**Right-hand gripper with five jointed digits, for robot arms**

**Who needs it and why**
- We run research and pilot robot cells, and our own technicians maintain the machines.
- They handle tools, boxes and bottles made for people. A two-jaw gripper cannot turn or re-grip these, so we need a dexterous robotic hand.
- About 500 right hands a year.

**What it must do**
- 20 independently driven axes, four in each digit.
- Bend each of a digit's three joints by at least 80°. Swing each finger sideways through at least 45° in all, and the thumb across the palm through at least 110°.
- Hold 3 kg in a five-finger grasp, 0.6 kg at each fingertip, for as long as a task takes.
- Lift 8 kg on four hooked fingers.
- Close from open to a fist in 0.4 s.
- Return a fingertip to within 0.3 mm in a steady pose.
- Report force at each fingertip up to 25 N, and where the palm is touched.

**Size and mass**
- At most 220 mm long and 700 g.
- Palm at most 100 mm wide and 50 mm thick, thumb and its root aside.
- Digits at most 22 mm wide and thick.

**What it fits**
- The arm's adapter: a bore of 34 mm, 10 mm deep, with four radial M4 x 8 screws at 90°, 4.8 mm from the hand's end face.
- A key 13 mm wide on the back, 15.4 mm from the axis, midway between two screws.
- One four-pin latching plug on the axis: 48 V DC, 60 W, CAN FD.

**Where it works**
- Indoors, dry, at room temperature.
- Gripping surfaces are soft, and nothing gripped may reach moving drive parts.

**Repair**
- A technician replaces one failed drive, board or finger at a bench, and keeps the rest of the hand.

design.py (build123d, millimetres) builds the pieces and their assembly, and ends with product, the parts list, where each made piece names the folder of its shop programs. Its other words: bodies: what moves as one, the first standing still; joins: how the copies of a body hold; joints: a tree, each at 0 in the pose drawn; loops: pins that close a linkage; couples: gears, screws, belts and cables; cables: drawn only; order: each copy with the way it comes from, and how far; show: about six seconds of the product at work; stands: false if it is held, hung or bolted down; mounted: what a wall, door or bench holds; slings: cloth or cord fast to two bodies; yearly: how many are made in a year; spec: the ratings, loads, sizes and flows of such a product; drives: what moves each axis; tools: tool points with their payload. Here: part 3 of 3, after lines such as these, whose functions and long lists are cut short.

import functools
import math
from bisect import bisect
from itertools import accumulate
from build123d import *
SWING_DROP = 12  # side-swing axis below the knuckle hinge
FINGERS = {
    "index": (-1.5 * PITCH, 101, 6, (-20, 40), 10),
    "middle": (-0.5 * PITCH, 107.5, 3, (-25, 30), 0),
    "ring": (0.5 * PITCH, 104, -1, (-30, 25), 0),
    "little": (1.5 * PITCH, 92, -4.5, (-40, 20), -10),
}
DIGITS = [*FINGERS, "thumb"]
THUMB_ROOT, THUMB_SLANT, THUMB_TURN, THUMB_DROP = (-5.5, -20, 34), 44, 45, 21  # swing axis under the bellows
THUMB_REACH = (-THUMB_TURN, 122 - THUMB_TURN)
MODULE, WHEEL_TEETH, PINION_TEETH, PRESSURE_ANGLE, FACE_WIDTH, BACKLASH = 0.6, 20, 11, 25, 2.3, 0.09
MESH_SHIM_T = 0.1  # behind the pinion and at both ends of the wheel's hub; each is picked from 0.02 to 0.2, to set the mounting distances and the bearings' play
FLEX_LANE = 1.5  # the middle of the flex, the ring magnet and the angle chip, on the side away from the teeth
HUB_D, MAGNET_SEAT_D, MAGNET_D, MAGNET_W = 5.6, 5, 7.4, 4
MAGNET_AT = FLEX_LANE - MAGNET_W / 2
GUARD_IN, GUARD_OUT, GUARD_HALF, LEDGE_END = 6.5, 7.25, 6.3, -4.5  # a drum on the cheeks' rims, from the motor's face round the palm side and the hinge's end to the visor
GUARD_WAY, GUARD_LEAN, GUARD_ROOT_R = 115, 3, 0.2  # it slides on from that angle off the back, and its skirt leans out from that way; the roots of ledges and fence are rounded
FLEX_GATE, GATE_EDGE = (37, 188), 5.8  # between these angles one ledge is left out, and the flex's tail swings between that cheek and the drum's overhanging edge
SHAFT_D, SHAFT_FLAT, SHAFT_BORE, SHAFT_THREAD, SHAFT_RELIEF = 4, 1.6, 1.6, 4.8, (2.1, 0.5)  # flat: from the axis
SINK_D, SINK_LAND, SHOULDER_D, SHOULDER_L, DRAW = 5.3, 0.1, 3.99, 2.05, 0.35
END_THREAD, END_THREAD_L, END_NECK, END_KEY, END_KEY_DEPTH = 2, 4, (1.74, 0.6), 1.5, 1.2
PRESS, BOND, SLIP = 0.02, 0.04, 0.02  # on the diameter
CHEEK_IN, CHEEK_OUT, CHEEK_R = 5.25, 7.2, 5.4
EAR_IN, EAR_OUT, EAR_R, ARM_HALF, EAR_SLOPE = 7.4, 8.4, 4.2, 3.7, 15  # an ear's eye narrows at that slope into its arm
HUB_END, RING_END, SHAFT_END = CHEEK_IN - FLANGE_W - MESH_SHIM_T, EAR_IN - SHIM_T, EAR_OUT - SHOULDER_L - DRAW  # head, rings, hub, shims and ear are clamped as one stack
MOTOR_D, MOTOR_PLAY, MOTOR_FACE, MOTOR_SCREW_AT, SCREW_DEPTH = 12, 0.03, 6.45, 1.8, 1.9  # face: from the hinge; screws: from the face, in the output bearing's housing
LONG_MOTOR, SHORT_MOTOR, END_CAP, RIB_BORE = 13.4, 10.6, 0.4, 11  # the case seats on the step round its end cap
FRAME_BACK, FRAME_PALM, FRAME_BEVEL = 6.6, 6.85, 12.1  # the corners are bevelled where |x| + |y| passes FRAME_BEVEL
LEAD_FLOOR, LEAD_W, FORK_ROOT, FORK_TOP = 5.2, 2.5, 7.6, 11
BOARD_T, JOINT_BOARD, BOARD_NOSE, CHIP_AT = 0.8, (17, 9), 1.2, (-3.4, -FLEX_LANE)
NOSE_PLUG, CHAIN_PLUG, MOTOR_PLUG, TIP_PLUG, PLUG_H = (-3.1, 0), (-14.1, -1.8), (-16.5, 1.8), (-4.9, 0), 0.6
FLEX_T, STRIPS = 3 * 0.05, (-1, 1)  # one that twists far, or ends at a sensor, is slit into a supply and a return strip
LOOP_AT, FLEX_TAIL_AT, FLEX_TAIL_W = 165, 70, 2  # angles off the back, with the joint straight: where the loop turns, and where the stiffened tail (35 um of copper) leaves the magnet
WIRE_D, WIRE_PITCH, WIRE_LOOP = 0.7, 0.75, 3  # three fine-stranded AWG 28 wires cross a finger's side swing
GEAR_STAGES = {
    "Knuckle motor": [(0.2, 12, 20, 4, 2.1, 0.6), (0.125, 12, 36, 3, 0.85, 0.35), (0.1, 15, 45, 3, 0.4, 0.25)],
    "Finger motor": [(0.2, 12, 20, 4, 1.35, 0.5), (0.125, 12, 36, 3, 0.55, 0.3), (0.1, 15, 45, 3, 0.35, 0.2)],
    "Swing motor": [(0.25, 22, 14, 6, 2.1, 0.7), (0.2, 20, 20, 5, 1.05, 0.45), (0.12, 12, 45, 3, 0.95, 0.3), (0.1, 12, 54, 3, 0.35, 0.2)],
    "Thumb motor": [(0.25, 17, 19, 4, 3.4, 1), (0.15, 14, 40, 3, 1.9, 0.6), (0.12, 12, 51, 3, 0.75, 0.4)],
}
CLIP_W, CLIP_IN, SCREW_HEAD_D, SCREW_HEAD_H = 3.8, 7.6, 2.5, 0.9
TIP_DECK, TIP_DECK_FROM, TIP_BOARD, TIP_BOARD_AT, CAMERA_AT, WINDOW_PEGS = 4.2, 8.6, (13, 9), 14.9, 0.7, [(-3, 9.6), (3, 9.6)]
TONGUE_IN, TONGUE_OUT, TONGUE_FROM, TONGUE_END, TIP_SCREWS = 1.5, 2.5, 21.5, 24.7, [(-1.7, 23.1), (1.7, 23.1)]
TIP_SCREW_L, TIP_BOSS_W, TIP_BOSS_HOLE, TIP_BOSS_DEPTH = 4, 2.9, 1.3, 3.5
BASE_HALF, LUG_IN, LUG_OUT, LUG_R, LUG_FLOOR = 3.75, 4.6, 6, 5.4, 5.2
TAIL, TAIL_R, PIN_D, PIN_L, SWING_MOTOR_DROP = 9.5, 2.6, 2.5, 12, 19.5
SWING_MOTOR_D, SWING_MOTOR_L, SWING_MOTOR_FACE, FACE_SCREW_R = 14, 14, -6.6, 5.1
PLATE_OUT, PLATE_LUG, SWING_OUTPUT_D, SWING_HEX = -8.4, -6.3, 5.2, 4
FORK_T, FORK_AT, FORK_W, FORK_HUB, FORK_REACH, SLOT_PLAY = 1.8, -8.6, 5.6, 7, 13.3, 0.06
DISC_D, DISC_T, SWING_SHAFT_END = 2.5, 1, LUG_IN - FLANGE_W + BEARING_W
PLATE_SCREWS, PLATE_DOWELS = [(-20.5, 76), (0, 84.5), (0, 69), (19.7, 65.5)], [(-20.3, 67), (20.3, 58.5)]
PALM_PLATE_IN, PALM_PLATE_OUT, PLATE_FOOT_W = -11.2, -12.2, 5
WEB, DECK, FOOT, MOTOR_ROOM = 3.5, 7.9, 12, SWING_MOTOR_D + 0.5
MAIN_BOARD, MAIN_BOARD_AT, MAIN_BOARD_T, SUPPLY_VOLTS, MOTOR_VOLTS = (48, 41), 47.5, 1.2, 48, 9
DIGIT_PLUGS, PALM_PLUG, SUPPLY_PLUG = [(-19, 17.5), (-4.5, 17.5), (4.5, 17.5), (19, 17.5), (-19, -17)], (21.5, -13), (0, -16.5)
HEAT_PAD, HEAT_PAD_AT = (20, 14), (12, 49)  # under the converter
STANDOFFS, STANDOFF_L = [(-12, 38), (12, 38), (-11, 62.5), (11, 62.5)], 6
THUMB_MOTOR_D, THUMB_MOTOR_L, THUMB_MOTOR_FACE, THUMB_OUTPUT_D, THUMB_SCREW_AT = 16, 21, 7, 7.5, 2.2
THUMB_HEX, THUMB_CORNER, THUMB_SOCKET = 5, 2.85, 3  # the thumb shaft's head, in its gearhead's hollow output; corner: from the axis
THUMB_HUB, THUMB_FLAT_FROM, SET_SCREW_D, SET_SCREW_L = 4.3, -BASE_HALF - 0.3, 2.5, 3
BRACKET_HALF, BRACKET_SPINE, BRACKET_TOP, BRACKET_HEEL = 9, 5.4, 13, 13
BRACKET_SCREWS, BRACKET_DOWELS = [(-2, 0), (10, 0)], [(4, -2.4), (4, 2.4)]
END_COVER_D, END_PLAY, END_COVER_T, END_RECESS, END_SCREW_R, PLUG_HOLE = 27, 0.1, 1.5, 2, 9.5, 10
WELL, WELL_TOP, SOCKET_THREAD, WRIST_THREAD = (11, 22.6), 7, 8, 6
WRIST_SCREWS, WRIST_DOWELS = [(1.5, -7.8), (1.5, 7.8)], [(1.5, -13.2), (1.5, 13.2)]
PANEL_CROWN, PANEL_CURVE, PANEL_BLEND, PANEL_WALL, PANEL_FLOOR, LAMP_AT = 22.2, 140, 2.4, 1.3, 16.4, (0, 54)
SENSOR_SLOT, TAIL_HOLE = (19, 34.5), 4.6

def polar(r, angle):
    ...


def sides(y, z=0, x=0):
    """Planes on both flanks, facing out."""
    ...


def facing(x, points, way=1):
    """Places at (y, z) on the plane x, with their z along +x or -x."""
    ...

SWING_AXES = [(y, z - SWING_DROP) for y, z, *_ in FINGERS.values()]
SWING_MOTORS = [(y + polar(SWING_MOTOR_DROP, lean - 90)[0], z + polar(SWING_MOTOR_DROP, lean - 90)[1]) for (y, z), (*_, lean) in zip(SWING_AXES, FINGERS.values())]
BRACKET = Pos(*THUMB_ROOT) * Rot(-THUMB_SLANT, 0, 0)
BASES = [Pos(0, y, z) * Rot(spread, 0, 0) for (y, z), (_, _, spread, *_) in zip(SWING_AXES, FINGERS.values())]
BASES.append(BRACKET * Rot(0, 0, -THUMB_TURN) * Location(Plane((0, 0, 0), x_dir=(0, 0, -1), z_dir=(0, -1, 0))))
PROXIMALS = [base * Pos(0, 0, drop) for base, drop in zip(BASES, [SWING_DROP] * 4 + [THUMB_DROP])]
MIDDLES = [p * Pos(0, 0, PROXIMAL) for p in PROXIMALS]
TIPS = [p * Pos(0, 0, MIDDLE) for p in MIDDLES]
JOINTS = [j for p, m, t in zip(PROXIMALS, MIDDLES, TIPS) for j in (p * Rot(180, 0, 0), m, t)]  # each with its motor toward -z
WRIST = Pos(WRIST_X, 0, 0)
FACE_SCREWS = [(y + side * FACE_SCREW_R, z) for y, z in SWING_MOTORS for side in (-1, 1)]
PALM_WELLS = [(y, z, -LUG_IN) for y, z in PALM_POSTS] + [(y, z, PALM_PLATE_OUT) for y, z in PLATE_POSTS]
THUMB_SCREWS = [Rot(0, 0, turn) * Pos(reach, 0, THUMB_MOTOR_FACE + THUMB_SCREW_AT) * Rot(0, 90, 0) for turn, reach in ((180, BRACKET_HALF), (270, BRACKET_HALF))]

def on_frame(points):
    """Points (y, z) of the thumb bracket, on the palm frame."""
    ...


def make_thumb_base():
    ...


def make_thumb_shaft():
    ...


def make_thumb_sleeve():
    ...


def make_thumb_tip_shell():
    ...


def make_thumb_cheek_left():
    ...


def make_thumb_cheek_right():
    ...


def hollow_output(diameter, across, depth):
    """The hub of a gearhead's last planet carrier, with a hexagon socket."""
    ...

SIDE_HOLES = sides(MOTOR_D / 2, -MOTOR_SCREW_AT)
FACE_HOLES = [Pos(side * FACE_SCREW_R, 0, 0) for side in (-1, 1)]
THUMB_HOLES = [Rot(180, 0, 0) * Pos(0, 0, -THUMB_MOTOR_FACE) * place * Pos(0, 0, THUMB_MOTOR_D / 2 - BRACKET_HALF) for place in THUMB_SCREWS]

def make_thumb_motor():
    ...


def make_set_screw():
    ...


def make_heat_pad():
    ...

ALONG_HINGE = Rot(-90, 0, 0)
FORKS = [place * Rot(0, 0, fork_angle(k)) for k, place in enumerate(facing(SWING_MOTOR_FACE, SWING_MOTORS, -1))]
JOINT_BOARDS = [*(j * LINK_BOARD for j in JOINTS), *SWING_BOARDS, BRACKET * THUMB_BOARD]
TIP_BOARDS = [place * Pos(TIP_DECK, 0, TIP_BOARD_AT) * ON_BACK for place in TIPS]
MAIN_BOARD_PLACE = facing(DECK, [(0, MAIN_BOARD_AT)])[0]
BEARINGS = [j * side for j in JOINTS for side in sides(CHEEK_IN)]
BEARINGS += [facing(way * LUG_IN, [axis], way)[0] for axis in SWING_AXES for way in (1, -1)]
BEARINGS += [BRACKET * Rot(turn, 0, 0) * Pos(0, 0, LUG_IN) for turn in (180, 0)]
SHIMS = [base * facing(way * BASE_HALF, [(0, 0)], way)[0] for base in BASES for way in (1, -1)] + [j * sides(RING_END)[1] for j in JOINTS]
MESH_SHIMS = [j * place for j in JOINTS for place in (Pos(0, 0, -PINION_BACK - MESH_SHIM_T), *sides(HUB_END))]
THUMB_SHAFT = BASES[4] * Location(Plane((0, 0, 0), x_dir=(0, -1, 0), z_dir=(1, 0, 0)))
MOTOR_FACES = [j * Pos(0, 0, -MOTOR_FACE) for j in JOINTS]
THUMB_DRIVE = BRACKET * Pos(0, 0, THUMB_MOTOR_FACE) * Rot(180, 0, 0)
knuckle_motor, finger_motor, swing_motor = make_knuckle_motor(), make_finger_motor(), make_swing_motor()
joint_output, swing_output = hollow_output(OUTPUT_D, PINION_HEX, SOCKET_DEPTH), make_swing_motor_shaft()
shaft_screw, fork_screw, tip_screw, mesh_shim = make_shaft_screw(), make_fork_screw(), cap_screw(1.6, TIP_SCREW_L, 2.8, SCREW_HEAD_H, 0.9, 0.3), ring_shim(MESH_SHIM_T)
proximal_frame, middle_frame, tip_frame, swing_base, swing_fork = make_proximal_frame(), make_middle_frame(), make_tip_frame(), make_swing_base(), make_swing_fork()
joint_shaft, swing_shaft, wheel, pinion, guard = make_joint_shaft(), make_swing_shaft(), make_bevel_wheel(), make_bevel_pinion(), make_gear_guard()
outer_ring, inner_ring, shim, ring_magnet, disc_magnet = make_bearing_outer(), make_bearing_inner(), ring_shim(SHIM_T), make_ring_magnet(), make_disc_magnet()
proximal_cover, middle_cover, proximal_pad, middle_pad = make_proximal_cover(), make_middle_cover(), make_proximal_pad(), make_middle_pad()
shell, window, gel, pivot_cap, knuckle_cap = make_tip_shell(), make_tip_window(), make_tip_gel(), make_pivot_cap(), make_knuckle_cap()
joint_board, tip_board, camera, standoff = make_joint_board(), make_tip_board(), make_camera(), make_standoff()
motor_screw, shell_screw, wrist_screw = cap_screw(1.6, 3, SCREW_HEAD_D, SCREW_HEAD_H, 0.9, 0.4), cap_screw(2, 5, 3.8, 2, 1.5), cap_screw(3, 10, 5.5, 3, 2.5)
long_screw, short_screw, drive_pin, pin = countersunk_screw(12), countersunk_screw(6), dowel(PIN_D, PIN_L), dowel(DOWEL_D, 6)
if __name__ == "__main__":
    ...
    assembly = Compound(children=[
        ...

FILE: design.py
        facing(LUG_OUT, [HEAT_PAD_AT])[0] * make_heat_pad(),  # Heat pad-1
        *[place * standoff for place in facing(DECK + MAIN_BOARD_T, STANDOFFS)],  # Standoff
        *[place * swing_base for place in BASES[:4]],  # Swing base
        *[place * swing_shaft for place in facing(0, SWING_AXES)],  # Swing shaft
        *[place * disc_magnet for place in facing(SWING_SHAFT_END - DISC_T, SWING_AXES) + [THUMB_SHAFT * Pos(0, 0, SWING_SHAFT_END - DISC_T)]],  # Disc magnet
        *[place * facing(FORK_AT - FORK_T - 0.1, [(0, -TAIL)])[0] * drive_pin for place in BASES[:4]],  # Drive pin
        *[place * swing_motor for place in facing(SWING_MOTOR_FACE, SWING_MOTORS, -1)],  # Swing motor
        *[place * Rot(0, 0, 90) * swing_output for place in FORKS],  # Swing motor shaft
        *[place * Pos(0, 0, SWING_MOTOR_FACE - FORK_AT) * swing_fork for place in FORKS],  # Swing fork
        BASES[4] * make_thumb_base(),  # Thumb base-1
        THUMB_DRIVE * make_thumb_motor(),  # Thumb motor-1
        THUMB_SHAFT * Pos(0, 0, -THUMB_MOTOR_FACE) * hollow_output(THUMB_OUTPUT_D, THUMB_HEX + SLIP, THUMB_SOCKET),  # Thumb motor shaft-1
        THUMB_SHAFT * make_thumb_shaft(),  # Thumb shaft-1
        BASES[4] * sides(SHAFT_FLAT + SET_SCREW_L)[0] * make_set_screw(),  # Set screw-1
        *[place * proximal_frame for place in PROXIMALS],  # Proximal frame
        *[place * middle_frame for place in MIDDLES],  # Middle frame
        *[place * tip_frame for place in TIPS],  # Tip frame
        *[place * knuckle_motor for place in MOTOR_FACES[::3]],  # Knuckle motor
        *[place * joint_output for place in MOTOR_FACES[::3]],  # Knuckle motor shaft
        *[place * finger_motor for k, place in enumerate(MOTOR_FACES) if k % 3],  # Finger motor
        *[place * joint_output for k, place in enumerate(MOTOR_FACES) if k % 3],  # Finger motor shaft
        *[place * pinion for place in JOINTS],  # Bevel pinion
        *[place * ALONG_HINGE * wheel for place in JOINTS],  # Bevel wheel
        *[place * guard for place in JOINTS],  # Gear guard
        *[place * ALONG_HINGE * Pos(0, 0, MAGNET_AT) * ring_magnet for place in JOINTS],  # Ring magnet
        *[place * ALONG_HINGE * joint_shaft for place in JOINTS],  # Joint shaft
        *[place * outer_ring for place in BEARINGS],  # Bearing outer ring
        *[place * inner_ring for place in BEARINGS],  # Bearing inner ring
        *[place * shim for place in SHIMS],  # Shim
        *[place * mesh_shim for place in MESH_SHIMS],  # Mesh shim
        *[place * sides(EAR_OUT)[1] * shaft_screw for place in JOINTS],  # Shaft screw
        *[place * Pos(0, 0, SWING_MOTOR_FACE - FORK_AT + FORK_T) * fork_screw for place in FORKS],  # Fork screw
        *[place * joint_board for place in JOINT_BOARDS],  # Joint board
        *[place * tip_board for place in TIP_BOARDS],  # Tip board
        *[place * Pos(CAMERA_AT, 0) * camera for place in TIP_BOARDS],  # Camera
        *[place * window for place in TIPS],  # Tip window
        *[place * gel for place in TIPS],  # Tip gel
        *[place * shell for place in TIPS[:4]],  # Tip shell
        TIPS[4] * make_thumb_tip_shell(),  # Thumb tip shell-1
        *[place * seat * tip_screw for place in TIPS for seat in facing(TONGUE_IN, TIP_SCREWS, -1)],  # Tip screw
        TIPS[4] * make_thumb_cheek_left(),  # Thumb cheek left-1
        TIPS[4] * make_thumb_cheek_right(),  # Thumb cheek right-1
        *[place * side * pivot_cap for place in TIPS[:4] for side in sides(EAR_OUT)],  # Pivot cap
        *[place * side * Rot(0, 0, 180 * k) * knuckle_cap for place in PROXIMALS[:4] for k, side in enumerate(sides(EAR_OUT))],  # Knuckle cap
        *[place * proximal_cover for place in PROXIMALS[:4]],  # Proximal cover
        *[place * proximal_pad for place in PROXIMALS[:4]],  # Proximal pad
        PROXIMALS[4] * make_thumb_sleeve(),  # Thumb sleeve-1
        *[place * middle_cover for place in MIDDLES],  # Middle cover
        *[place * middle_pad for place in MIDDLES],  # Middle pad
        *[place * side * motor_screw for place in MOTOR_FACES for side in sides(CHEEK_OUT, -MOTOR_SCREW_AT)],  # Motor screw
        *[place * motor_screw for place in facing(PLATE_OUT + SCREW_HEAD_H, FACE_SCREWS, -1)],  # Motor screw
        *[BRACKET * place * motor_screw for place in THUMB_SCREWS],  # Motor screw
        *[place * long_screw for place in facing(PALM_PLATE_OUT, PLATE_SCREWS, -1)],  # Plate screw
        *[place * short_screw for place in facing(LUG_OUT, on_frame(BRACKET_SCREWS))],  # Short screw
        *[WRIST * Pos(side * END_SCREW_R, 0, END_RECESS - END_COVER_T) * Rot(180, 0, 0) * short_screw for side in (-1, 1)],  # Short screw
        *[place * shell_screw for place in facing(PANEL_FLOOR, STANDOFFS)],  # Shell screw
        *[facing(x - 1.4, [(y, z)], -1)[0] * shell_screw for y, z, x in PALM_WELLS],  # Shell screw
        *[WRIST * Pos(x, y, WELL_TOP) * Rot(180, 0, 0) * wrist_screw for x, y in WRIST_SCREWS],  # Wrist screw
        *[place * pin for place in facing(-LUG_IN - 3, PLATE_DOWELS) + facing(WEB - 3.6, on_frame(BRACKET_DOWELS))],  # Dowel
        *[WRIST * Pos(x, y, FOOT - 3.9) * pin for x, y in WRIST_DOWELS],  # Dowel
    ])


# ---- Product ----
JOINT_NAMES = [f"{digit} {joint}" for digit in DIGITS for joint in ("knuckle", "middle joint", "end joint")]
LINKS = ("base", "proximal", "middle", "tip")
RANGES = [(-20, 90), (-20, 105), (-20, 90)] * 4 + [(0, 90), (-20, 90), (-20, 90)]
# Gearmotors, made to order. Each has a flat outer-rotor motor, whose air gap lies near the case and bears 2.7 to 3.3 kPa of shear at rated torque.
# Two Hall elements in the stator's slots read the rotor, and take no length. The motor has the room behind its gearhead: the stator, and 2.1 or more for end turns and bell.
# Diameter, length, grams, stator's diameter and length, mN m an ampere, ohms, rated and peak N m at the output
GEARMOTORS = {
    "Knuckle motor": (MOTOR_D, LONG_MOTOR, 8.7, (9, 3.5), 2.3, 1.9, 0.32, 0.46),
    "Finger motor": (MOTOR_D, SHORT_MOTOR, 6.9, (9, 2), 2, 2.8, 0.2, 0.4),
    "Swing motor": (SWING_MOTOR_D, SWING_MOTOR_L, 12.5, (11, 2.5), 2.1, 1.4, 1.1, 1.6),
    "Thumb motor": (THUMB_MOTOR_D, THUMB_MOTOR_L, 23, (13, 5), 4.3, 1, 0.9, 1.3),
}
STAGE_EFFICIENCY, DRIVER_OHMS = 0.89, 0.5  # driver and shunt
BEVEL_RATIO, BEVEL_EFFICIENCY, FORK_FRICTION = WHEEL_TEETH / PINION_TEETH, 0.94, 0.2


def point(place, x=0, y=0, z=0):
    return [round(v, 3) for v in (place * Pos(x, y, z)).position]


def way(place, x=0, y=0, z=0):
    return [round(v, 5) for v in (place * Pos(x, y, z)).position - place.position]


def copies(name, *numbers):
    return [f"{name}-{n}" for n in numbers]


def motor(j):
    """Case and output of joint j's gearmotor."""
    name, n = ("Finger motor", j - j // 3) if j % 3 else ("Knuckle motor", j // 3 + 1)
    return [f"{name}-{n}", f"{name} shaft-{n}"]


def reduction(name):
    """A gearhead's ratio: each stage drives its sun and holds its ring."""
    return math.prod(2 * (sun + planet) / sun for _, sun, planet, *_ in GEAR_STAGES[name])


def running(name, torque):
    """A gearmotor's amperes at that torque, and its output's radians a second on the volts that are left."""
    *_, constant, ohms, _, _ = GEARMOTORS[name]
    per_ampere = constant / 1000 * reduction(name)
    amperes = torque / per_ampere / STAGE_EFFICIENCY ** len(GEAR_STAGES[name])
    return amperes, (MOTOR_VOLTS - amperes * (ohms + DRIVER_OHMS)) / per_ampere


def drive(joint, by, ratio=1, gain=1):
    """What a gearmotor gives at its joint: speed through the mean ratio, torque through the least gain."""
    name = by[0].rpartition("-")[0]
    *_, rated, peak = GEARMOTORS[name]
    return {"joint": joint, "by": by, "rated": round(rated * gain, 2), "peak": round(peak * gain, 2), "speed": int(math.degrees(running(name, rated)[1]) / ratio)}


def fork_ratios(swing):
    """A swing fork's mean ratio up to an angle from its middle, and its gain in torque there, with the pin sliding in the slot."""
    along, across = polar(TAIL, swing)
    lean, reach = math.atan2(across, SWING_MOTOR_DROP - along), math.hypot(across, SWING_MOTOR_DROP - along)
    slant = lean + math.radians(swing)
    return math.degrees(lean) / swing, TAIL * math.cos(slant) / reach / (1 + FORK_FRICTION * math.tan(slant))


def frames(d):
    """The pieces that carry digit d's four links."""
    return [f"Swing base-{d + 1}" if d < 4 else "Thumb base-1", *(f"{link} frame-{d + 1}" for link in ("Proximal", "Middle", "Tip"))]


def bearing(*numbers):
    return copies("Bearing outer ring", *numbers) + copies("Bearing inner ring", *numbers)


def mesh_shims(j):
    """The shims behind joint j's pinion, behind its wheel, and at the hub's other end."""
    return copies("Mesh shim", 3 * j + 1, 3 * j + 2, 3 * j + 3)


def put(names, place=Pos(), x=0, y=0, z=0):
    """A step of assembly: what goes in, and from how far off in the frame of place."""
    travel = math.hypot(x, y, z)
    return {"put": [names] if isinstance(names, str) else names, **({"from": way(place, x / travel, y / travel, z / travel), "travel": travel} if travel else {})}


def group(name, steps, *come_from, **offset):
    return [{"group": name, "steps": steps}, put("@" + name, *come_from, **offset)]


def thread(d, pitch, place, depth, male=False):
    return {"male": male, "d": d, "pitch": pitch, "from": point(place), "to": point(place, z=-depth)}


# "glue" is retaining compound on magnets, in a pinion's socket and on a joint shaft (a grade that parts with heat), peelable heat-conducting tape under the boards, and a silicone adhesive that can be cut on pads, caps, guards, tips and bellows
# Every screw in metal goes in with a low-strength threadlocker; teeth and fork slots are packed with MoS2 grease
bodies, joins, joints, couples, loops, drives = {"palm": []}, [], [], [], [], []
for d, digit in enumerate(DIGITS):
    n, thumb, both = d + 1, digit == "thumb", (2 * d + 1, 2 * d + 2)
    base, proximal, middle, tip = (bodies.setdefault(f"{digit} {link}", [frame]) for link, frame in zip(LINKS, frames(d)))
    swing = {"name": f"{digit} swing", "type": "hinge", "on": "palm", "moves": f"{digit} base", "at": point(BASES[d]), "axis": way(BASES[d], 1)}
    rings, ends = (31 + 2 * d, 32 + 2 * d), lambda k: [f"Joint shaft-{3 * d + k}", f"Shaft screw-{3 * d + k}"]
    base += [f"Disc magnet-{n}", *copies("Bearing inner ring", *rings), *copies("Shim", *both)]
    if thumb:
        base += ["Thumb shaft-1", "Set screw-1", "Thumb motor shaft-1"]
        joins += [["Disc magnet-5", "Thumb shaft-1", "glue"], ["Joint board-20", "Thumb bracket-1", "glue"], *([ring, seat, "press"] for ring, seat in zip(bearing(*rings), ["Thumb bracket-1"] * 2 + ["Thumb shaft-1"] * 2))]
        joints.append({**swing, "range": list(THUMB_REACH)})
        drives.append(drive("thumb swing", ["Thumb motor-1", "Thumb motor shaft-1"]))
        proximal.append("Thumb sleeve-1")
        tip += ["Thumb tip shell-1", "Thumb cheek left-1", "Thumb cheek right-1"]
        joins += [["Thumb sleeve-1", screw, "snap"] for screw in copies("Motor screw", 27, 28)]  # stretched over the frame, it catches on the heads
        joins += [["Thumb tip shell-1", "Tip frame-5", "glue"], *([cheek, end, "glue"] for cheek, end in zip(("Thumb cheek right-1", "Thumb cheek left-1"), ends(3)))]
    else:
        spread, reach, lean = FINGERS[digit][2:]
        base += [f"Swing shaft-{n}", f"Drive pin-{n}", *copies("Knuckle cap", *both)]
        bodies[f"{digit} fork"] = [f"Swing fork-{n}", f"Swing motor shaft-{n}", f"Fork screw-{n}"]
        joins += [[f"Swing shaft-{n}", base[0], "press"], [f"Drive pin-{n}", base[0], "press"], [f"Disc magnet-{n}", f"Swing shaft-{n}", "glue"], [f"Joint board-{15 + n}", "Palm frame-1", "glue"]]
        for ring, seat in zip(rings, ("Palm frame-1", "Swing plate-1")):
            joins += [[f"Bearing outer ring-{ring}", seat, "press"], [f"Bearing inner ring-{ring}", f"Swing shaft-{n}", "press"]]
        joints += [{**swing, "range": [end - spread for end in reach]},
                   {"name": f"{digit} fork", "type": "hinge", "on": "palm", "moves": f"{digit} fork", "at": point(FORKS[d]), "axis": [1, 0, 0]}]
        loops.append({"type": "slot", "between": [f"{digit} fork", f"{digit} base"], "at": point(BASES[d], FORK_AT - FORK_T / 2, 0, -TAIL), "axis": [1, 0, 0], "along": way(FORKS[d], y=1)})
        # The torque stated is that at the range's end. In mid-swing the fork gives 2.5 times as much, which the controller caps at 0.85 N m, and four fifths of the speed
        drives.append(drive(f"{digit} swing", [f"Swing motor-{n}", f"Swing motor shaft-{n}"], *fork_ratios(max(abs(end - lean) for end in reach))))
        proximal += [f"Proximal cover-{n}", f"Proximal pad-{n}"]
        tip += [f"Tip shell-{n}", *copies("Pivot cap", *both)]
        joins += [[f"Proximal cover-{n}", screw, "snap"] for screw in copies("Motor screw", *range(6 * d + 1, 6 * d + 5))]
        joins += [[f"Proximal pad-{n}", proximal[0], "glue"], [f"Tip shell-{n}", tip[0], "glue"]]
        joins += [[cap, end, "glue"] for cap, end in zip(copies("Knuckle cap", *both[::-1]) + copies("Pivot cap", *both), ends(1) + ends(3))]
    middle += [f"Middle cover-{n}", f"Middle pad-{n}"]
    tip += [f"Tip board-{n}", f"Camera-{n}", f"Tip window-{n}", f"Tip gel-{n}", *copies("Tip screw", *both)]
    joins += [[f"Middle cover-{n}", screw, "snap"] for screw in copies("Motor screw", 6 * d + 5, 6 * d + 6)]
    joins += [[f"Middle pad-{n}", middle[0], "glue"], [f"Tip board-{n}", tip[0], "glue"], [f"Camera-{n}", f"Tip board-{n}", "solder"],
              [f"Tip window-{n}", tip[0], "glue"], [f"Tip gel-{n}", f"Tip window-{n}", "overmould"]]
    for k, (driver, driven) in enumerate([(1, 0), (1, 2), (2, 3)]):  # the link with the motor, and the one with the wheel
        j = 3 * d + k
        name, pair, wheel = JOINT_NAMES[j], (2 * j + 1, 2 * j + 2), f"Bevel wheel-{j + 1}"
        bodies[f"{digit} {LINKS[driver]}"] += [motor(j)[0], f"Gear guard-{j + 1}", f"Joint board-{j + 1}", *copies("Motor screw", *pair), *copies("Bearing outer ring", *pair)]
        bodies[f"{digit} {LINKS[driven]}"] += [*ends(k + 1), wheel, f"Ring magnet-{j + 1}", f"Shim-{11 + j}", *mesh_shims(j)[1:], *copies("Bearing inner ring", *pair)]
        bodies[f"{name} pinion"] = [f"Bevel pinion-{j + 1}", motor(j)[1], mesh_shims(j)[0]]
        joins += [[f"Ring magnet-{j + 1}", wheel, "glue"], [f"Bevel pinion-{j + 1}", motor(j)[1], "glue"], *([seat, f"Joint shaft-{j + 1}", "glue"] for seat in (wheel, frames(d)[driven]))]
        joins += [[f"{piece}-{j + 1}", frames(d)[driver], "glue"] for piece in ("Joint board", "Gear guard")] + [[ring, frames(d)[driver], "press"] for ring in copies("Bearing outer ring", *pair)]
        joints += [{"name": name, "type": "hinge", "on": f"{digit} {LINKS[k]}", "moves": f"{digit} {LINKS[k + 1]}", "at": point(JOINTS[j]), "axis": way(PROXIMALS[d], y=-1), "range": list(RANGES[j])},
                   {"name": f"{name} pinion", "type": "hinge", "on": f"{digit} {LINKS[driver]}", "moves": f"{name} pinion", "at": point(MOTOR_FACES[j]), "axis": way(JOINTS[j], z=1)}]
        couples.append({"follows": f"{name} pinion", "drive": name, "ratio": BEVEL_RATIO, "between": [f"Bevel pinion-{j + 1}", wheel]})
        drives.append(drive(name, motor(j), BEVEL_RATIO, BEVEL_RATIO * BEVEL_EFFICIENCY))
joins += [[f"Dowel-{n}", seat, "press"] for n, seat in enumerate(["Palm frame-1"] * 2 + ["Thumb bracket-1"] * 2 + ["Wrist spigot-1"] * 2, 1)]
joins += [["Back panel-1", "Back shell-1", "snap"], ["Palm sensor-1", "Palm shell-1", "glue"], ["Palm pad-1", "Palm sensor-1", "glue"], ["Heat pad-1", "Palm frame-1", "glue"]]
joins += [["Thumb bellows-1", "Thumb sleeve-1", "glue"], *(["Thumb bellows-1", shell, "snap"] for shell in ("Palm shell-1", "Back shell-1"))]  # the bead is also bedded in silicone sealant


def drive_steps(j):
    """A gearmotor slides in between the cheeks; the bearings are pressed in from inside, and the gears follow with their shims, which a dab of grease holds."""
    place, steps, (behind, *beside), slant = JOINTS[j], [], mesh_shims(j), polar(14, GUARD_WAY)
    for side, n in ((-1, 2 * j + 1), (1, 2 * j + 2)):
        steps += [put(f"Motor screw-{n}", place, y=8 * side), {"put": bearing(n), "path": [way(place, y=-2.2 * side), way(place, z=14)]}]
    return [put(motor(j), place, z=28), *steps, put(behind, place, z=16), put(f"Bevel pinion-{j + 1}", place, z=16),
            *group(f"{JOINT_NAMES[j]} wheel", [put(f"Bevel wheel-{j + 1}"), put(f"Ring magnet-{j + 1}", place, y=8)], place, z=14), put(beside, place, z=10),
            put(f"Gear guard-{j + 1}", place, x=round(slant[0], 2), z=round(slant[1], 2)), put(f"Joint board-{j + 1}", place, x=6)]


def hinge_steps(j):
    """The shaft slips through ears, rings, wheel and shims until its head lies in its ear; its screw clamps the stack."""
    return [put(f"Shim-{11 + j}", JOINTS[j], x=10), put(f"Joint shaft-{j + 1}", JOINTS[j], y=-20), put(f"Shaft screw-{j + 1}", JOINTS[j], y=8)]


def digit_steps(d):
    digit, n, place, thumb = DIGITS[d], d + 1, PROXIMALS[d], d == 4
    base, proximal, middle, tip = frames(d)
    caps = lambda left, right: [put(left, place, y=8), put(right, place, y=-8)]
    pad = [put(f"Tip window-{n}"), put(f"Tip gel-{n}", place, x=-14)]
    eye = [put(f"Tip board-{n}"), put(f"Camera-{n}", place, x=-5)]
    root = [put(base)] if thumb else [put(base), put(f"Swing shaft-{n}", place, x=14), put(f"Disc magnet-{n}", place, x=4), put(f"Drive pin-{n}", place, x=-14),
                                      put(f"Shim-{2 * n - 1}", place, x=5), put(f"Shim-{2 * n}", place, x=-5)]
    return [put(proximal), *drive_steps(3 * d), *drive_steps(3 * d + 1), *[put("Thumb sleeve-1", place, z=36)] * thumb,
            *group(f"{digit} base", root, place, z=-14), *hinge_steps(3 * d),
            *group(f"{digit} middle", [put(middle), *drive_steps(3 * d + 2)], place, z=14), *hinge_steps(3 * d + 1),
            *group(f"{digit} tip", [put(tip), *group(f"{digit} camera", eye, place, x=8)], place, z=14), *hinge_steps(3 * d + 2),
            *[put(f"Proximal cover-{n}", place, x=16)] * (not thumb), put(f"Middle cover-{n}", place, x=16), put("Thumb tip shell-1" if thumb else f"Tip shell-{n}", place, x=18),
            put(copies("Tip screw", 2 * n - 1, 2 * n), place, x=-8), *group(f"{digit} touch pad", pad, place, x=-12), put(f"Middle pad-{n}", place, x=-14),
            *(caps("Thumb cheek left-1", "Thumb cheek right-1") if thumb else
              [put(f"Proximal pad-{n}", place, x=-14), *caps(*copies("Pivot cap", 2 * n, 2 * n - 1)), *caps(*copies("Knuckle cap", 2 * n, 2 * n - 1))])]


plate_steps = [put("Swing plate-1"), *(put(bearing(32 + 2 * d), x=6) for d in range(4)), *(put([f"Swing motor-{n}", f"Swing motor shaft-{n}"], x=10) for n in range(1, 5)),
               put(copies("Motor screw", *range(31, 39)), x=-6)]
thumb_steps = [put("Thumb bracket-1"), put(copies("Dowel", 3, 4), x=8), *({"put": bearing(n), "path": [way(BRACKET, z=lift), way(BRACKET, -20)]} for n, lift in ((39, 2.2), (40, -2.2))),
               *group("thumb", digit_steps(4), BASES[4], z=20), put(copies("Shim", 9, 10), BRACKET, x=-12), put("Thumb shaft-1", BRACKET, z=24), put("Set screw-1", BASES[4], y=-6),
               put("Disc magnet-5", BRACKET, z=-4), put(["Thumb motor-1", "Thumb motor shaft-1"], BRACKET, z=10), put("Motor screw-39", BRACKET, x=-6), put("Motor screw-40", BRACKET, y=-6),
               put("Joint board-20", BRACKET, z=-6)]
order = [put("Palm frame-1"), put(copies("Dowel", 1, 2), x=-8), *(put(bearing(31 + 2 * d), x=-6) for d in range(4)),
         *(step for d in range(4) for step in group(DIGITS[d], digit_steps(d), x=-24)),
         *group("swing drives", plate_steps, x=-20), put(copies("Swing fork", 1, 2, 3, 4), x=-6), put(copies("Fork screw", 1, 2, 3, 4), x=-8),
         put("Palm plate-1", x=-8), put(copies("Plate screw", 1, 2, 3, 4), x=-14),
         *group("thumb unit", thumb_steps, x=-30), put(copies("Short screw", 1, 2), x=8), put(copies("Joint board", 16, 17, 18, 19), x=6),
         *group("wrist", [put("Wrist spigot-1"), put("Wrist socket-1", z=-16), put(copies("Dowel", 5, 6), z=8), put("Collar-1", z=12)], z=-14),
         put(copies("Wrist screw", 1, 2), z=-20), put("End cover-1", z=-6), put(copies("Short screw", 3, 4), z=-8),
         put("Heat pad-1", x=6), put("Main board-1", x=16), put(copies("Standoff", 1, 2, 3, 4), x=8), put("Thumb bellows-1", PROXIMALS[4], z=130),
         *group("palm cover", [put("Palm shell-1"), put("Palm sensor-1", x=-10), put("Palm pad-1", x=-10)], x=-24), put(copies("Shell screw", 5, 6, 7, 8), x=-22),
         put("Back shell-1", x=24), put(copies("Shell screw", 1, 2, 3, 4), x=10), put("Back panel-1", x=8)]


def made(name, material, finish):
    return {name: {"folder": name.lower().replace(" ", "_"), "material": material, "finish": finish}}


def unit(name, holes, output_threads=()):
    diameter, length, grams, stator, _, _, rated, peak = GEARMOTORS[name]
    module, sun, _, planets, face, _ = GEAR_STAGES[name][0]
    (amperes, speed), (most, _) = running(name, rated), running(name, peak)
    bought = (f"brushless planetary gear motor {diameter} x {length}, outer rotor on a stator {stator[0]} x {stator[1]}, {MOTOR_VOLTS} V {rated * speed:.1f} W, {reduction(name):.0f}:1, "
              f"{rated} N m at {amperes:.2f} A, peak {peak} N m at {most:.2f} A, hexagon output in a bearing for 200 N, two linear Hall elements, "
              f"made to drawing with {len(GEAR_STAGES[name])} hardened stages, the last with {planets} planets of module {module}, {face} wide, round a sun of {sun} teeth")
    steel = {"bought": bought, "material": "stainless steel", "finish": "stainless steel"}
    return {name: {**steel, "grams": grams - 0.3, "threads": [thread(1.6, 0.35, place, SCREW_DEPTH + 0.6) for place in holes]},
            f"{name} shaft": {**steel, "grams": 0.3, "threads": list(output_threads)}}


SHELL, SKIN, RUBBER, ALLOY = "#b9bac3 plastic", "#a6a8b3 plastic", "#a6a8b3 rubber", "anodised aluminium"
BEARING = "flanged ball bearing F684, 4 x 9 x 2.5, chrome steel, greased"
pieces = {}

for names, material, finish in [
    (("Palm frame", "Swing plate", "Palm plate", "Thumb bracket", "Proximal frame", "Middle frame", "Tip frame", "End cover", "Wrist spigot"), "aluminium 7075-T6", ALLOY),
    (("Collar",), "aluminium 6061-T6", ALLOY),
    (("Swing shaft", "Thumb shaft"), "stainless steel 303", "stainless steel"),
    (("Swing fork",), "stainless steel 420", "stainless steel"),
    (("Joint shaft", "Swing base", "Thumb base"), "alloy steel 42CrMo4", "blackened steel"),
    (("Shaft screw",), "bolt steel 23MnB4", "blackened steel"),
    (("Bevel wheel", "Bevel pinion"), "case-hardening steel 16MnCr5", "blackened steel"),
    (("Proximal cover", "Middle cover", "Tip shell", "Thumb tip shell", "Pivot cap"), "PA6", SHELL),
    (("Knuckle cap", "Thumb cheek left", "Thumb cheek right", "Gear guard"), "PA6", SKIN),
    (("Back shell", "Palm shell"), "TPU", SHELL),
    (("Palm pad",), "TPU", SKIN),
    (("Back panel",), "PC", SKIN),  # tinted so lightly that the status lamp shines through
    (("Proximal pad", "Middle pad", "Thumb sleeve", "Thumb bellows"), "silicone", RUBBER),
    (("Tip gel",), "silicone", RUBBER),  # moulded clear; marker dots are printed on it, and an opaque grey skin is sprayed over them
    (("Tip window",), "PC", "clear"),
    (("Main board", "Joint board", "Tip board"), "FR4", "green plastic"),
]:
    for name in names:
        pieces |= made(name, material, finish)
pieces["Tip gel"]["inside"] = "clear"
pieces["Joint shaft"]["threads"] = [thread(END_THREAD, 0.4, Pos(0, 0, SHAFT_END), SHAFT_THREAD)]
pieces["Shaft screw"]["threads"] = [thread(END_THREAD, 0.4, Pos(0, 0, -SHOULDER_L - END_NECK[1]), END_THREAD_L - END_NECK[1], True)]
pieces |= unit("Knuckle motor", SIDE_HOLES)
pieces |= unit("Finger motor", SIDE_HOLES)
pieces |= unit("Swing motor", FACE_HOLES, [thread(END_THREAD, 0.4, Pos(0, 0, SWING_MOTOR_FACE - FORK_AT + FORK_T), END_THREAD_L + 1)])
pieces |= unit("Thumb motor", THUMB_HOLES)
pieces |= {  # the ring magnet, the palm array and the socket are made to order
    "Bearing outer ring": {"bought": BEARING, "material": "steel", "finish": "steel", "grams": 0.5},
    "Bearing inner ring": {"bought": BEARING, "material": "steel", "finish": "steel", "grams": 0.2},
    "Shim": {"bought": "shim washer for inner rings 4 x 5 x 0.25, stainless", "material": "stainless steel", "finish": "stainless steel", "grams": 0.014},
    "Mesh shim": {"bought": f"shim washer for inner rings 4 x 5 x {MESH_SHIM_T}, stainless, picked from a set in steps of 0.02", "material": "stainless steel", "finish": "stainless steel", "grams": 0.005},
    "Ring magnet": {"bought": f"ring magnet NdFeB N45SH {MAGNET_D} x {MAGNET_SEAT_D} x {MAGNET_W}, diametral", "material": "NdFeB", "finish": "nickel", "grams": 0.7},
    "Disc magnet": {"bought": "disc magnet NdFeB 2.5 x 1, diametral", "material": "NdFeB", "finish": "nickel", "grams": 0.04},
    "Camera": {"bought": "wafer-level camera module 320 x 240, 120 degrees, SPI output, 3.3 V", "material": "glass", "finish": "black plastic", "grams": 0.1},
    "Palm sensor": {"bought": "three-axis touch array on polyimide film, 300 points, with SPI read-out, 3.3 V", "material": "polyimide", "finish": "black plastic", "grams": 0.7},
    "Heat pad": {"bought": "thermal gap pad 20 x 14 x 2, 3 W/mK, adhesive on one side", "material": "silicone", "finish": "grey rubber", "grams": 1.5},
    "Wrist socket": {"bought": "latching panel socket, 4 pins, M8 x 1, 100 V 5 A", "material": "brass", "finish": "nickel", "grams": 3, "threads": [thread(SOCKET_THREAD, 1, Pos(0, 0, 4), 4, True)]},
    "Standoff": {"bought": "hex standoff M2 x 6, male and female", "material": "brass", "finish": "nickel", "grams": 0.7, "threads": [thread(2, 0.4, Pos(), 4, True), thread(2, 0.4, Pos(0, 0, STANDOFF_L), 4.5)]},
    "Motor screw": {"bought": "precision screw M1.6 x 3, bevelled head 2.5 x 0.9, hexagon socket, A2", "material": "stainless steel", "finish": "stainless steel", "grams": 0.08, "threads": [thread(1.6, 0.35, Pos(), 3, True)]},
    "Fork screw": {"bought": "flanged button head screw M2 x 4, flange 5, head 1.3 high, hexagon socket, steel 10.9", "material": "steel", "finish": "blackened steel", "grams": 0.2,
                   "threads": [thread(END_THREAD, 0.4, Pos(), END_THREAD_L, True)]},
    "Tip screw": {"bought": "thread-forming screw for plastics 1.6 x 4, pan head 2.8 x 0.9, A2", "material": "stainless steel", "finish": "stainless steel", "grams": 0.08, "threads": [thread(1.6, -0.5, Pos(), TIP_SCREW_L, True)]},
    "Set screw": {"bought": "ISO4026 M2.5x3"},
    "Plate screw": {"bought": "ISO10642 M2x12"},
    "Short screw": {"bought": "ISO10642 M2x6"},
    "Shell screw": {"bought": "ISO4762 M2x5"},
    "Wrist screw": {"bought": "ISO4762 M3x10"},
    "Dowel": {"bought": "ISO2338 2.5x6"},
    "Drive pin": {"bought": "hardened dowel pin 2.5 m6 x 12, steel, ISO 8734", "material": "steel", "finish": "steel", "grams": 0.46},
}


def cable(*stops, d=FLEX_T, finish="#b5731f plastic"):
    """A flat flex, or a wire, through stops (body, place, point, heading)."""
    return {"d": d, "finish": finish, "through": [[body, point(place, *at), way(place, *Vector(heading).normalized())] for body, place, at, heading in stops]}


def plug(body, board, at, heading, thickness=BOARD_T):
    return body, board, (*at, thickness + PLUG_H / 2), heading


def bight(j, driver, driven, strip=0):
    """The flex leaves a joint board's nose, lies along the inside of the guard, and rolls in a loop onto the ring magnet, to which it is bonded.
    Its stiffened tail turns with the magnet: it leaves sideways under the guard's edge, and folds back onto the fork's root, to which it is bonded too."""
    top, near, far, y = FRAME_BACK + BOARD_T + PLUG_H / 2, MAGNET_D / 2 + FLEX_T, GUARD_IN - FLEX_T, FLEX_LANE + strip
    gate, root, rise = (CHEEK_R + GUARD_IN) / 2, FORK_ROOT - FLEX_T, (MAGNET_AT + MAGNET_W + HUB_END) / 2
    tail = FLEX_TAIL_AT + strip * math.degrees(FLEX_TAIL_W / 4 / gate)
    turned = lambda angle: JOINTS[j] * Rot(0, -angle, 0)  # its x points out from the hinge at that angle
    r, (x, z) = (far - near) / 2, polar(gate, tail)
    fold = (root - z) / 2
    return [plug(driver, JOINT_BOARDS[j], (NOSE_PLUG[0] - 0.8, -0.75 * y), (1, 0, 0)), (driver, JOINTS[j], (top, y, -1.7), (0, 0, 1)), (driver, JOINTS[j], (top - 0.7, y, -0.3), (-0.6, 0, 1)),
            *((driver, turned(LOOP_AT - back), (far, y, 0), (0, 0, 1)) for back in (135, 90, 45, 0)),
            (driver, turned(LOOP_AT), (near + r, y, r), (-1, 0, 0)), (driver, turned(LOOP_AT), (near, y, 0), (0, 0, -1)), (driven, turned(tail + 25), (near, y, 0), (0, 0, -1)),
            (driven, turned(tail), (near, rise - 0.7, 0), (0, 1, 0)), (driven, turned(tail), ((near + gate) / 2, rise, 0), (1, 0, 0)), (driven, turned(tail), (gate, rise + 0.8, 0), (0, 1, 0)),
            (driven, JOINTS[j], (x, GATE_EDGE, z), (0, 1, 0)), (driven, JOINTS[j], (x, GATE_EDGE + fold, z + fold), (0, 0, 1)), (driven, JOINTS[j], (x, GATE_EDGE, root), (0, -1, 0)),
            (driven, JOINTS[j], (x, FLEX_LANE - strip + 1.2, root), (0, -1, 0))]


def motor_lead(j, body):
    """From the motor's flank, along its groove and round the board's edge to its plug."""
    board, x, edge = JOINT_BOARDS[j], MOTOR_PLUG[0], JOINT_BOARD[1] / 2
    return cable((body, board, (x, 0, -0.55), (0, 1, 0)), (body, board, (x, edge - 0.2, -0.55), (0, 1, 0)), (body, board, (x, edge + 0.6, 0.27), (0, 0, 1)),
                 plug(body, board, (x, edge - 0.2), (0, -1, 0)), plug(body, board, MOTOR_PLUG, (0, -1, 0)))


def swing_wires(d, base):
    """Supply, bus and return are soldered to the flex's stiffened end, over the bearing's lug and clear of the guard. They roll side by side in a flat loop
    toward the hand's middle, between the swing board and the back shell, to a tab with the board's plug."""
    x, inward, axis = DECK + BOARD_T + PLUG_H + WIRE_D / 2 + 0.1, 1 if d < 2 else -1, Pos(0, *SWING_AXES[d])
    level = NOSE_PLUG[0] - CHIP_AT[0]
    for k, colour in zip((-1, 0, 1), ("red", "yellow", "black")):
        start, middle, r = -FLEX_LANE - inward * k * WIRE_PITCH, inward * WIRE_LOOP - FLEX_LANE, WIRE_LOOP + k * WIRE_PITCH
        yield cable((base, BASES[d], ((LUG_IN + LUG_OUT) / 2, start, LUG_R + 2 * FLEX_T + WIRE_D / 2), (1, 0, 0)),
                    (base, BASES[d], (x, middle, level + WIRE_LOOP + r), (0, inward, 0)), ("palm", axis, (x, middle + inward * r, level + WIRE_LOOP), (0, 0, -1)),
                    ("palm", axis, (x, middle, level + WIRE_LOOP - r), (0, -inward, 0)), ("palm", axis, (x, -FLEX_LANE, level + WIRE_LOOP - r), (0, -inward, 0)), d=WIRE_D, finish=f"{colour} plastic")


cables = []
for d, digit in enumerate(DIGITS):
    base, proximal, middle, tip = (f"{digit} {link}" for link in LINKS)
    j, swing_board = 3 * d, JOINT_BOARDS[15 + d]
    cables += [motor_lead(j, proximal), motor_lead(j + 1, proximal), motor_lead(j + 2, middle),
               cable(plug(proximal, JOINT_BOARDS[j], CHAIN_PLUG, (-1, 0, 0)), plug(proximal, JOINT_BOARDS[j + 1], CHAIN_PLUG, (1, 0, 0))),
               cable(*bight(j + 1, proximal, middle), (middle, MIDDLES[d], (ARM_HALF, FLEX_LANE, FORK_ROOT - 0.5), (1, 0, -0.5)), (middle, MIDDLES[d], (6, FLEX_LANE, 5.9), (1, 0, 0)),
                     (middle, MIDDLES[d], (7.7, 1.8, 7.4), (0, 0, 1)), plug(middle, JOINT_BOARDS[j + 2], CHAIN_PLUG, (1, 0, 0)))]
    cables += [cable(*bight(j + 2, middle, tip, -s), (tip, TIPS[d], (ARM_HALF, FLEX_LANE + s, FORK_ROOT - 0.3), (1, 0, 0)), (tip, TIPS[d], (5.3, FLEX_LANE + s, 8.5), (0, 0, 1)),
                     plug(tip, TIP_BOARDS[d], (TIP_PLUG[0] + 0.8, -0.75 * (FLEX_LANE + s)), (1, 0, 0))) for s in STRIPS]
    if digit == "thumb":
        under, (x, y) = -DECK - BOARD_T - PLUG_H / 2, MOTOR_PLUG
        slack = [((-3, -7, -5.8), (1, -0.2, -0.1)), ((2.5, -8.6, -6.6), (1, 0.1, -0.2)), ((4.2, -6.7, -7.6), (0, 1, -0.5)), ((1, -4.9, under + 0.3), (-1, 0, -0.1)), ((-1.5, -2.6, under), (0, 1, 0))]  # for the swing
        cables += [cable(*bight(j, proximal, base, s), (base, BASES[d], (BASE_HALF, s - FLEX_LANE, THUMB_DROP - FORK_ROOT + 0.4), (1, 0, 0)), (base, BASES[d], (4.8, s - FLEX_LANE, 11.5), (0.2, 0, -1)),
                         *(("palm", BRACKET, (u + s / 2 * ahead[1], v - s / 2 * ahead[0], w), ahead) for (u, v, w), ahead in slack), plug("palm", swing_board, (NOSE_PLUG[0], -s / 2), (-1, 0, 0))) for s in STRIPS]
        cables += [cable(("palm", BRACKET, (-3.3, 7.2, THUMB_MOTOR_FACE + THUMB_MOTOR_L - 2), (0, 1, 0)), ("palm", BRACKET, (-3.3, BRACKET_HEEL + 0.5, 14), (0, 0, -1)), ("palm", swing_board, (-19, y, -0.4), (0, 0, 1)),
                         plug("palm", swing_board, (-17.6, y), (1, 0, 0)), plug("palm", swing_board, MOTOR_PLUG, (1, 0, 0))),
                   cable(plug("palm", swing_board, CHAIN_PLUG, (0, -1, 0)), ("palm", swing_board, (CHAIN_PLUG[0], -12.5, 2.2), (0, -1, 0)), ("palm", MAIN_BOARD_PLACE, (-19, -24, MAIN_BOARD_T + PLUG_H / 2), (0, 1, 0)),
                         plug("palm", MAIN_BOARD_PLACE, DIGIT_PLUGS[d], (0, 1, 0), MAIN_BOARD_T))]
    else:
        cables += [cable(*bight(j, proximal, base), (base, BASES[d], (BASE_HALF - 0.5, -FLEX_LANE, SWING_DROP - FORK_ROOT + 0.55), (1, 0, 0.6)),
                         *((base, BASES[d], (x, -FLEX_LANE, LUG_R + 1.5 * FLEX_T), (1, 0, 0)) for x in (LUG_IN, LUG_OUT))), *swing_wires(d, base),
                   cable(("palm", Pos(0, *SWING_MOTORS[d]), (SWING_MOTOR_FACE + SWING_MOTOR_L, 0, -0.5), (1, 0, 0)), plug("palm", swing_board, MOTOR_PLUG, (1, 0, 0))),
                   cable(plug("palm", swing_board, CHAIN_PLUG, (-1, 0, 0)), plug("palm", swing_board, (-18.5, CHAIN_PLUG[1]), (-1, 0, 0)),
                         plug("palm", MAIN_BOARD_PLACE, DIGIT_PLUGS[d], ((1, -1, 0), (0, -1, 0), (0, -1, 0), (-1, 0, 0))[d], MAIN_BOARD_T))]
# The palm array's tail comes round the frame's edge, and is plugged in on top of the main board while the back shell is off.
TAIL_WAY = [((-16.4, 0), (1, 0)), ((-10.5, 3), (1, 1)), ((-4, 7), (1, 0)), ((DECK, 7), (1, 0))]  # (x, y) from its hole, and heading
cables += [cable(*(("palm", Pos(0, *SENSOR_SLOT), (*at, z), (*heading, 0)) for at, heading in TAIL_WAY),
                 *(plug("palm", MAIN_BOARD_PLACE, (PALM_PLUG[0] + more, PALM_PLUG[1] + z), (-1, 0, 0), MAIN_BOARD_T) for more in (3, 0))) for z in STRIPS]
for k, colour in enumerate(("red", "black", "yellow", "green")):
    cables.append(cable(("palm", WRIST, (0, 1.3 * (k - 1.5), WELL_TOP + 7), (0, 0, 1)), ("palm", MAIN_BOARD_PLACE, (SUPPLY_PLUG[0] + 1.5 * (k - 1.5), SUPPLY_PLUG[1] - 2.5, MAIN_BOARD_T + 1), (0, 1, 0)), d=1.1, finish=f"{colour} plastic"))


def grip(*fingers):
    """Three angles for each finger, from its knuckle outward."""
    return dict(zip(JOINT_NAMES, (angle for finger in fingers for angle in finger)))


def thumb_at(*angles):
    return dict(zip(["thumb swing", *JOINT_NAMES[12:]], angles))


def fan(*angles):
    return {f"{digit} swing": angle for digit, angle in zip(FINGERS, angles)}


product = {
    "name": "Dexterous robot hand, right, 20 driven axes",
    "yearly": 500,
    "pieces": pieces,
    "bodies": bodies,
    "joins": joins,
    "joints": joints,
    "couples": couples,
    "loops": loops,
    "drives": drives,
    "slings": [["Thumb bellows-1", "palm", "thumb proximal"]],  # fast at lip and cuff; at the end of the swing its pleats are open and its shortest side is stretched by a sixth
    "tools": [{"on": f"Tip gel-{d + 1}", "at": point(TIPS[d], -8, 0, 16), "payload_kg": 0.6} for d in range(5)],  # 3 kg in a five-finger grasp
    # Rails: 48 V 1.25 A (20 to 67.2 V) from the wrist socket, through a 3 A fuse, with a surge diode and a soft start; the arm's stop circuit cuts it, and a bus watchdog turns the drivers off.
    # 9 V 7 A from the main board's converter, which a gap pad cools into the palm frame, for the motors (0.42 to 0.87 A rated, 0.83 to 1.25 A peak each); each board makes its own 3.3 V from it, for logic and sensors.
    # What the motors give back opens a brake resistor at 9.8 V, with or without the supply. The controller keeps the sum of the motors' currents within 7 A, and the main board holds the inlet's within 1.25 A.
    # One flex chain a digit (9 V and ground behind a 4 A fuse, serial bus) runs main board - swing board - knuckle board - middle joint board - end joint board - tip board; across a finger's side swing it is three wires.
    # Each joint board has one three-phase driver (1.3 A) whose plug (3 A a phase) takes that joint's motor lead with its two Hall signals, and the joint's three-axis angle chip. There are no holding brakes or fans.
    # Rated torque and rated speed come together only in short moves: each board lies on its motor's frame, and turns the current down as its chip passes 60 C.
    # The tip board carries the camera, its lights and a controller that works out the touch force. The palm array's tail plugs into the main board.
    "cables": cables,
    "order": order,
    "show": [
        {"move": {**fan(14, 5, -6, -15), **thumb_at(-20, 0, -10, -10)}, "seconds": 0.7},
        {"move": {**fan(0, 0, 0, 0), **grip((43, 34, 40), (15, 15, 10), (8, 10, 8), (5, 8, 5)), **thumb_at(-4, 34, 0, -20)}, "seconds": 1},
        {"move": {**grip((0, 0, 0), (56, 35, 26), (15, 15, 10), (8, 10, 8)), **thumb_at(9, 42, 5, -20)}, "seconds": 1},
        {"move": {**grip(*[(0, 0, 0)] * 4), **thumb_at(60, 15, 15, 15)}, "seconds": 0.9},
        {"move": thumb_at(-28, 0, -10, -10), "seconds": 0.6},
        {"move": {**grip(*[(62, 72, 50)] * 4), **thumb_at(-28, 4, 15, 35)}, "seconds": 1.1},
        {"move": {**grip(*[(0, 0, 0)] * 4), **thumb_at(0, 0, 0, 0)}, "seconds": 0.9},
    ],
    "stands": False,
    "mounted": ["Wrist spigot-1"],
    "spec": {"size": [None, None, 199.5], "grams": 657, "volts": SUPPLY_VOLTS, "watts": 60,
             "loads": [{"on": f"Middle frame-{d + 1}", "newtons": 20, "way": way(MIDDLES[d], z=1)} for d in range(4)]},
}
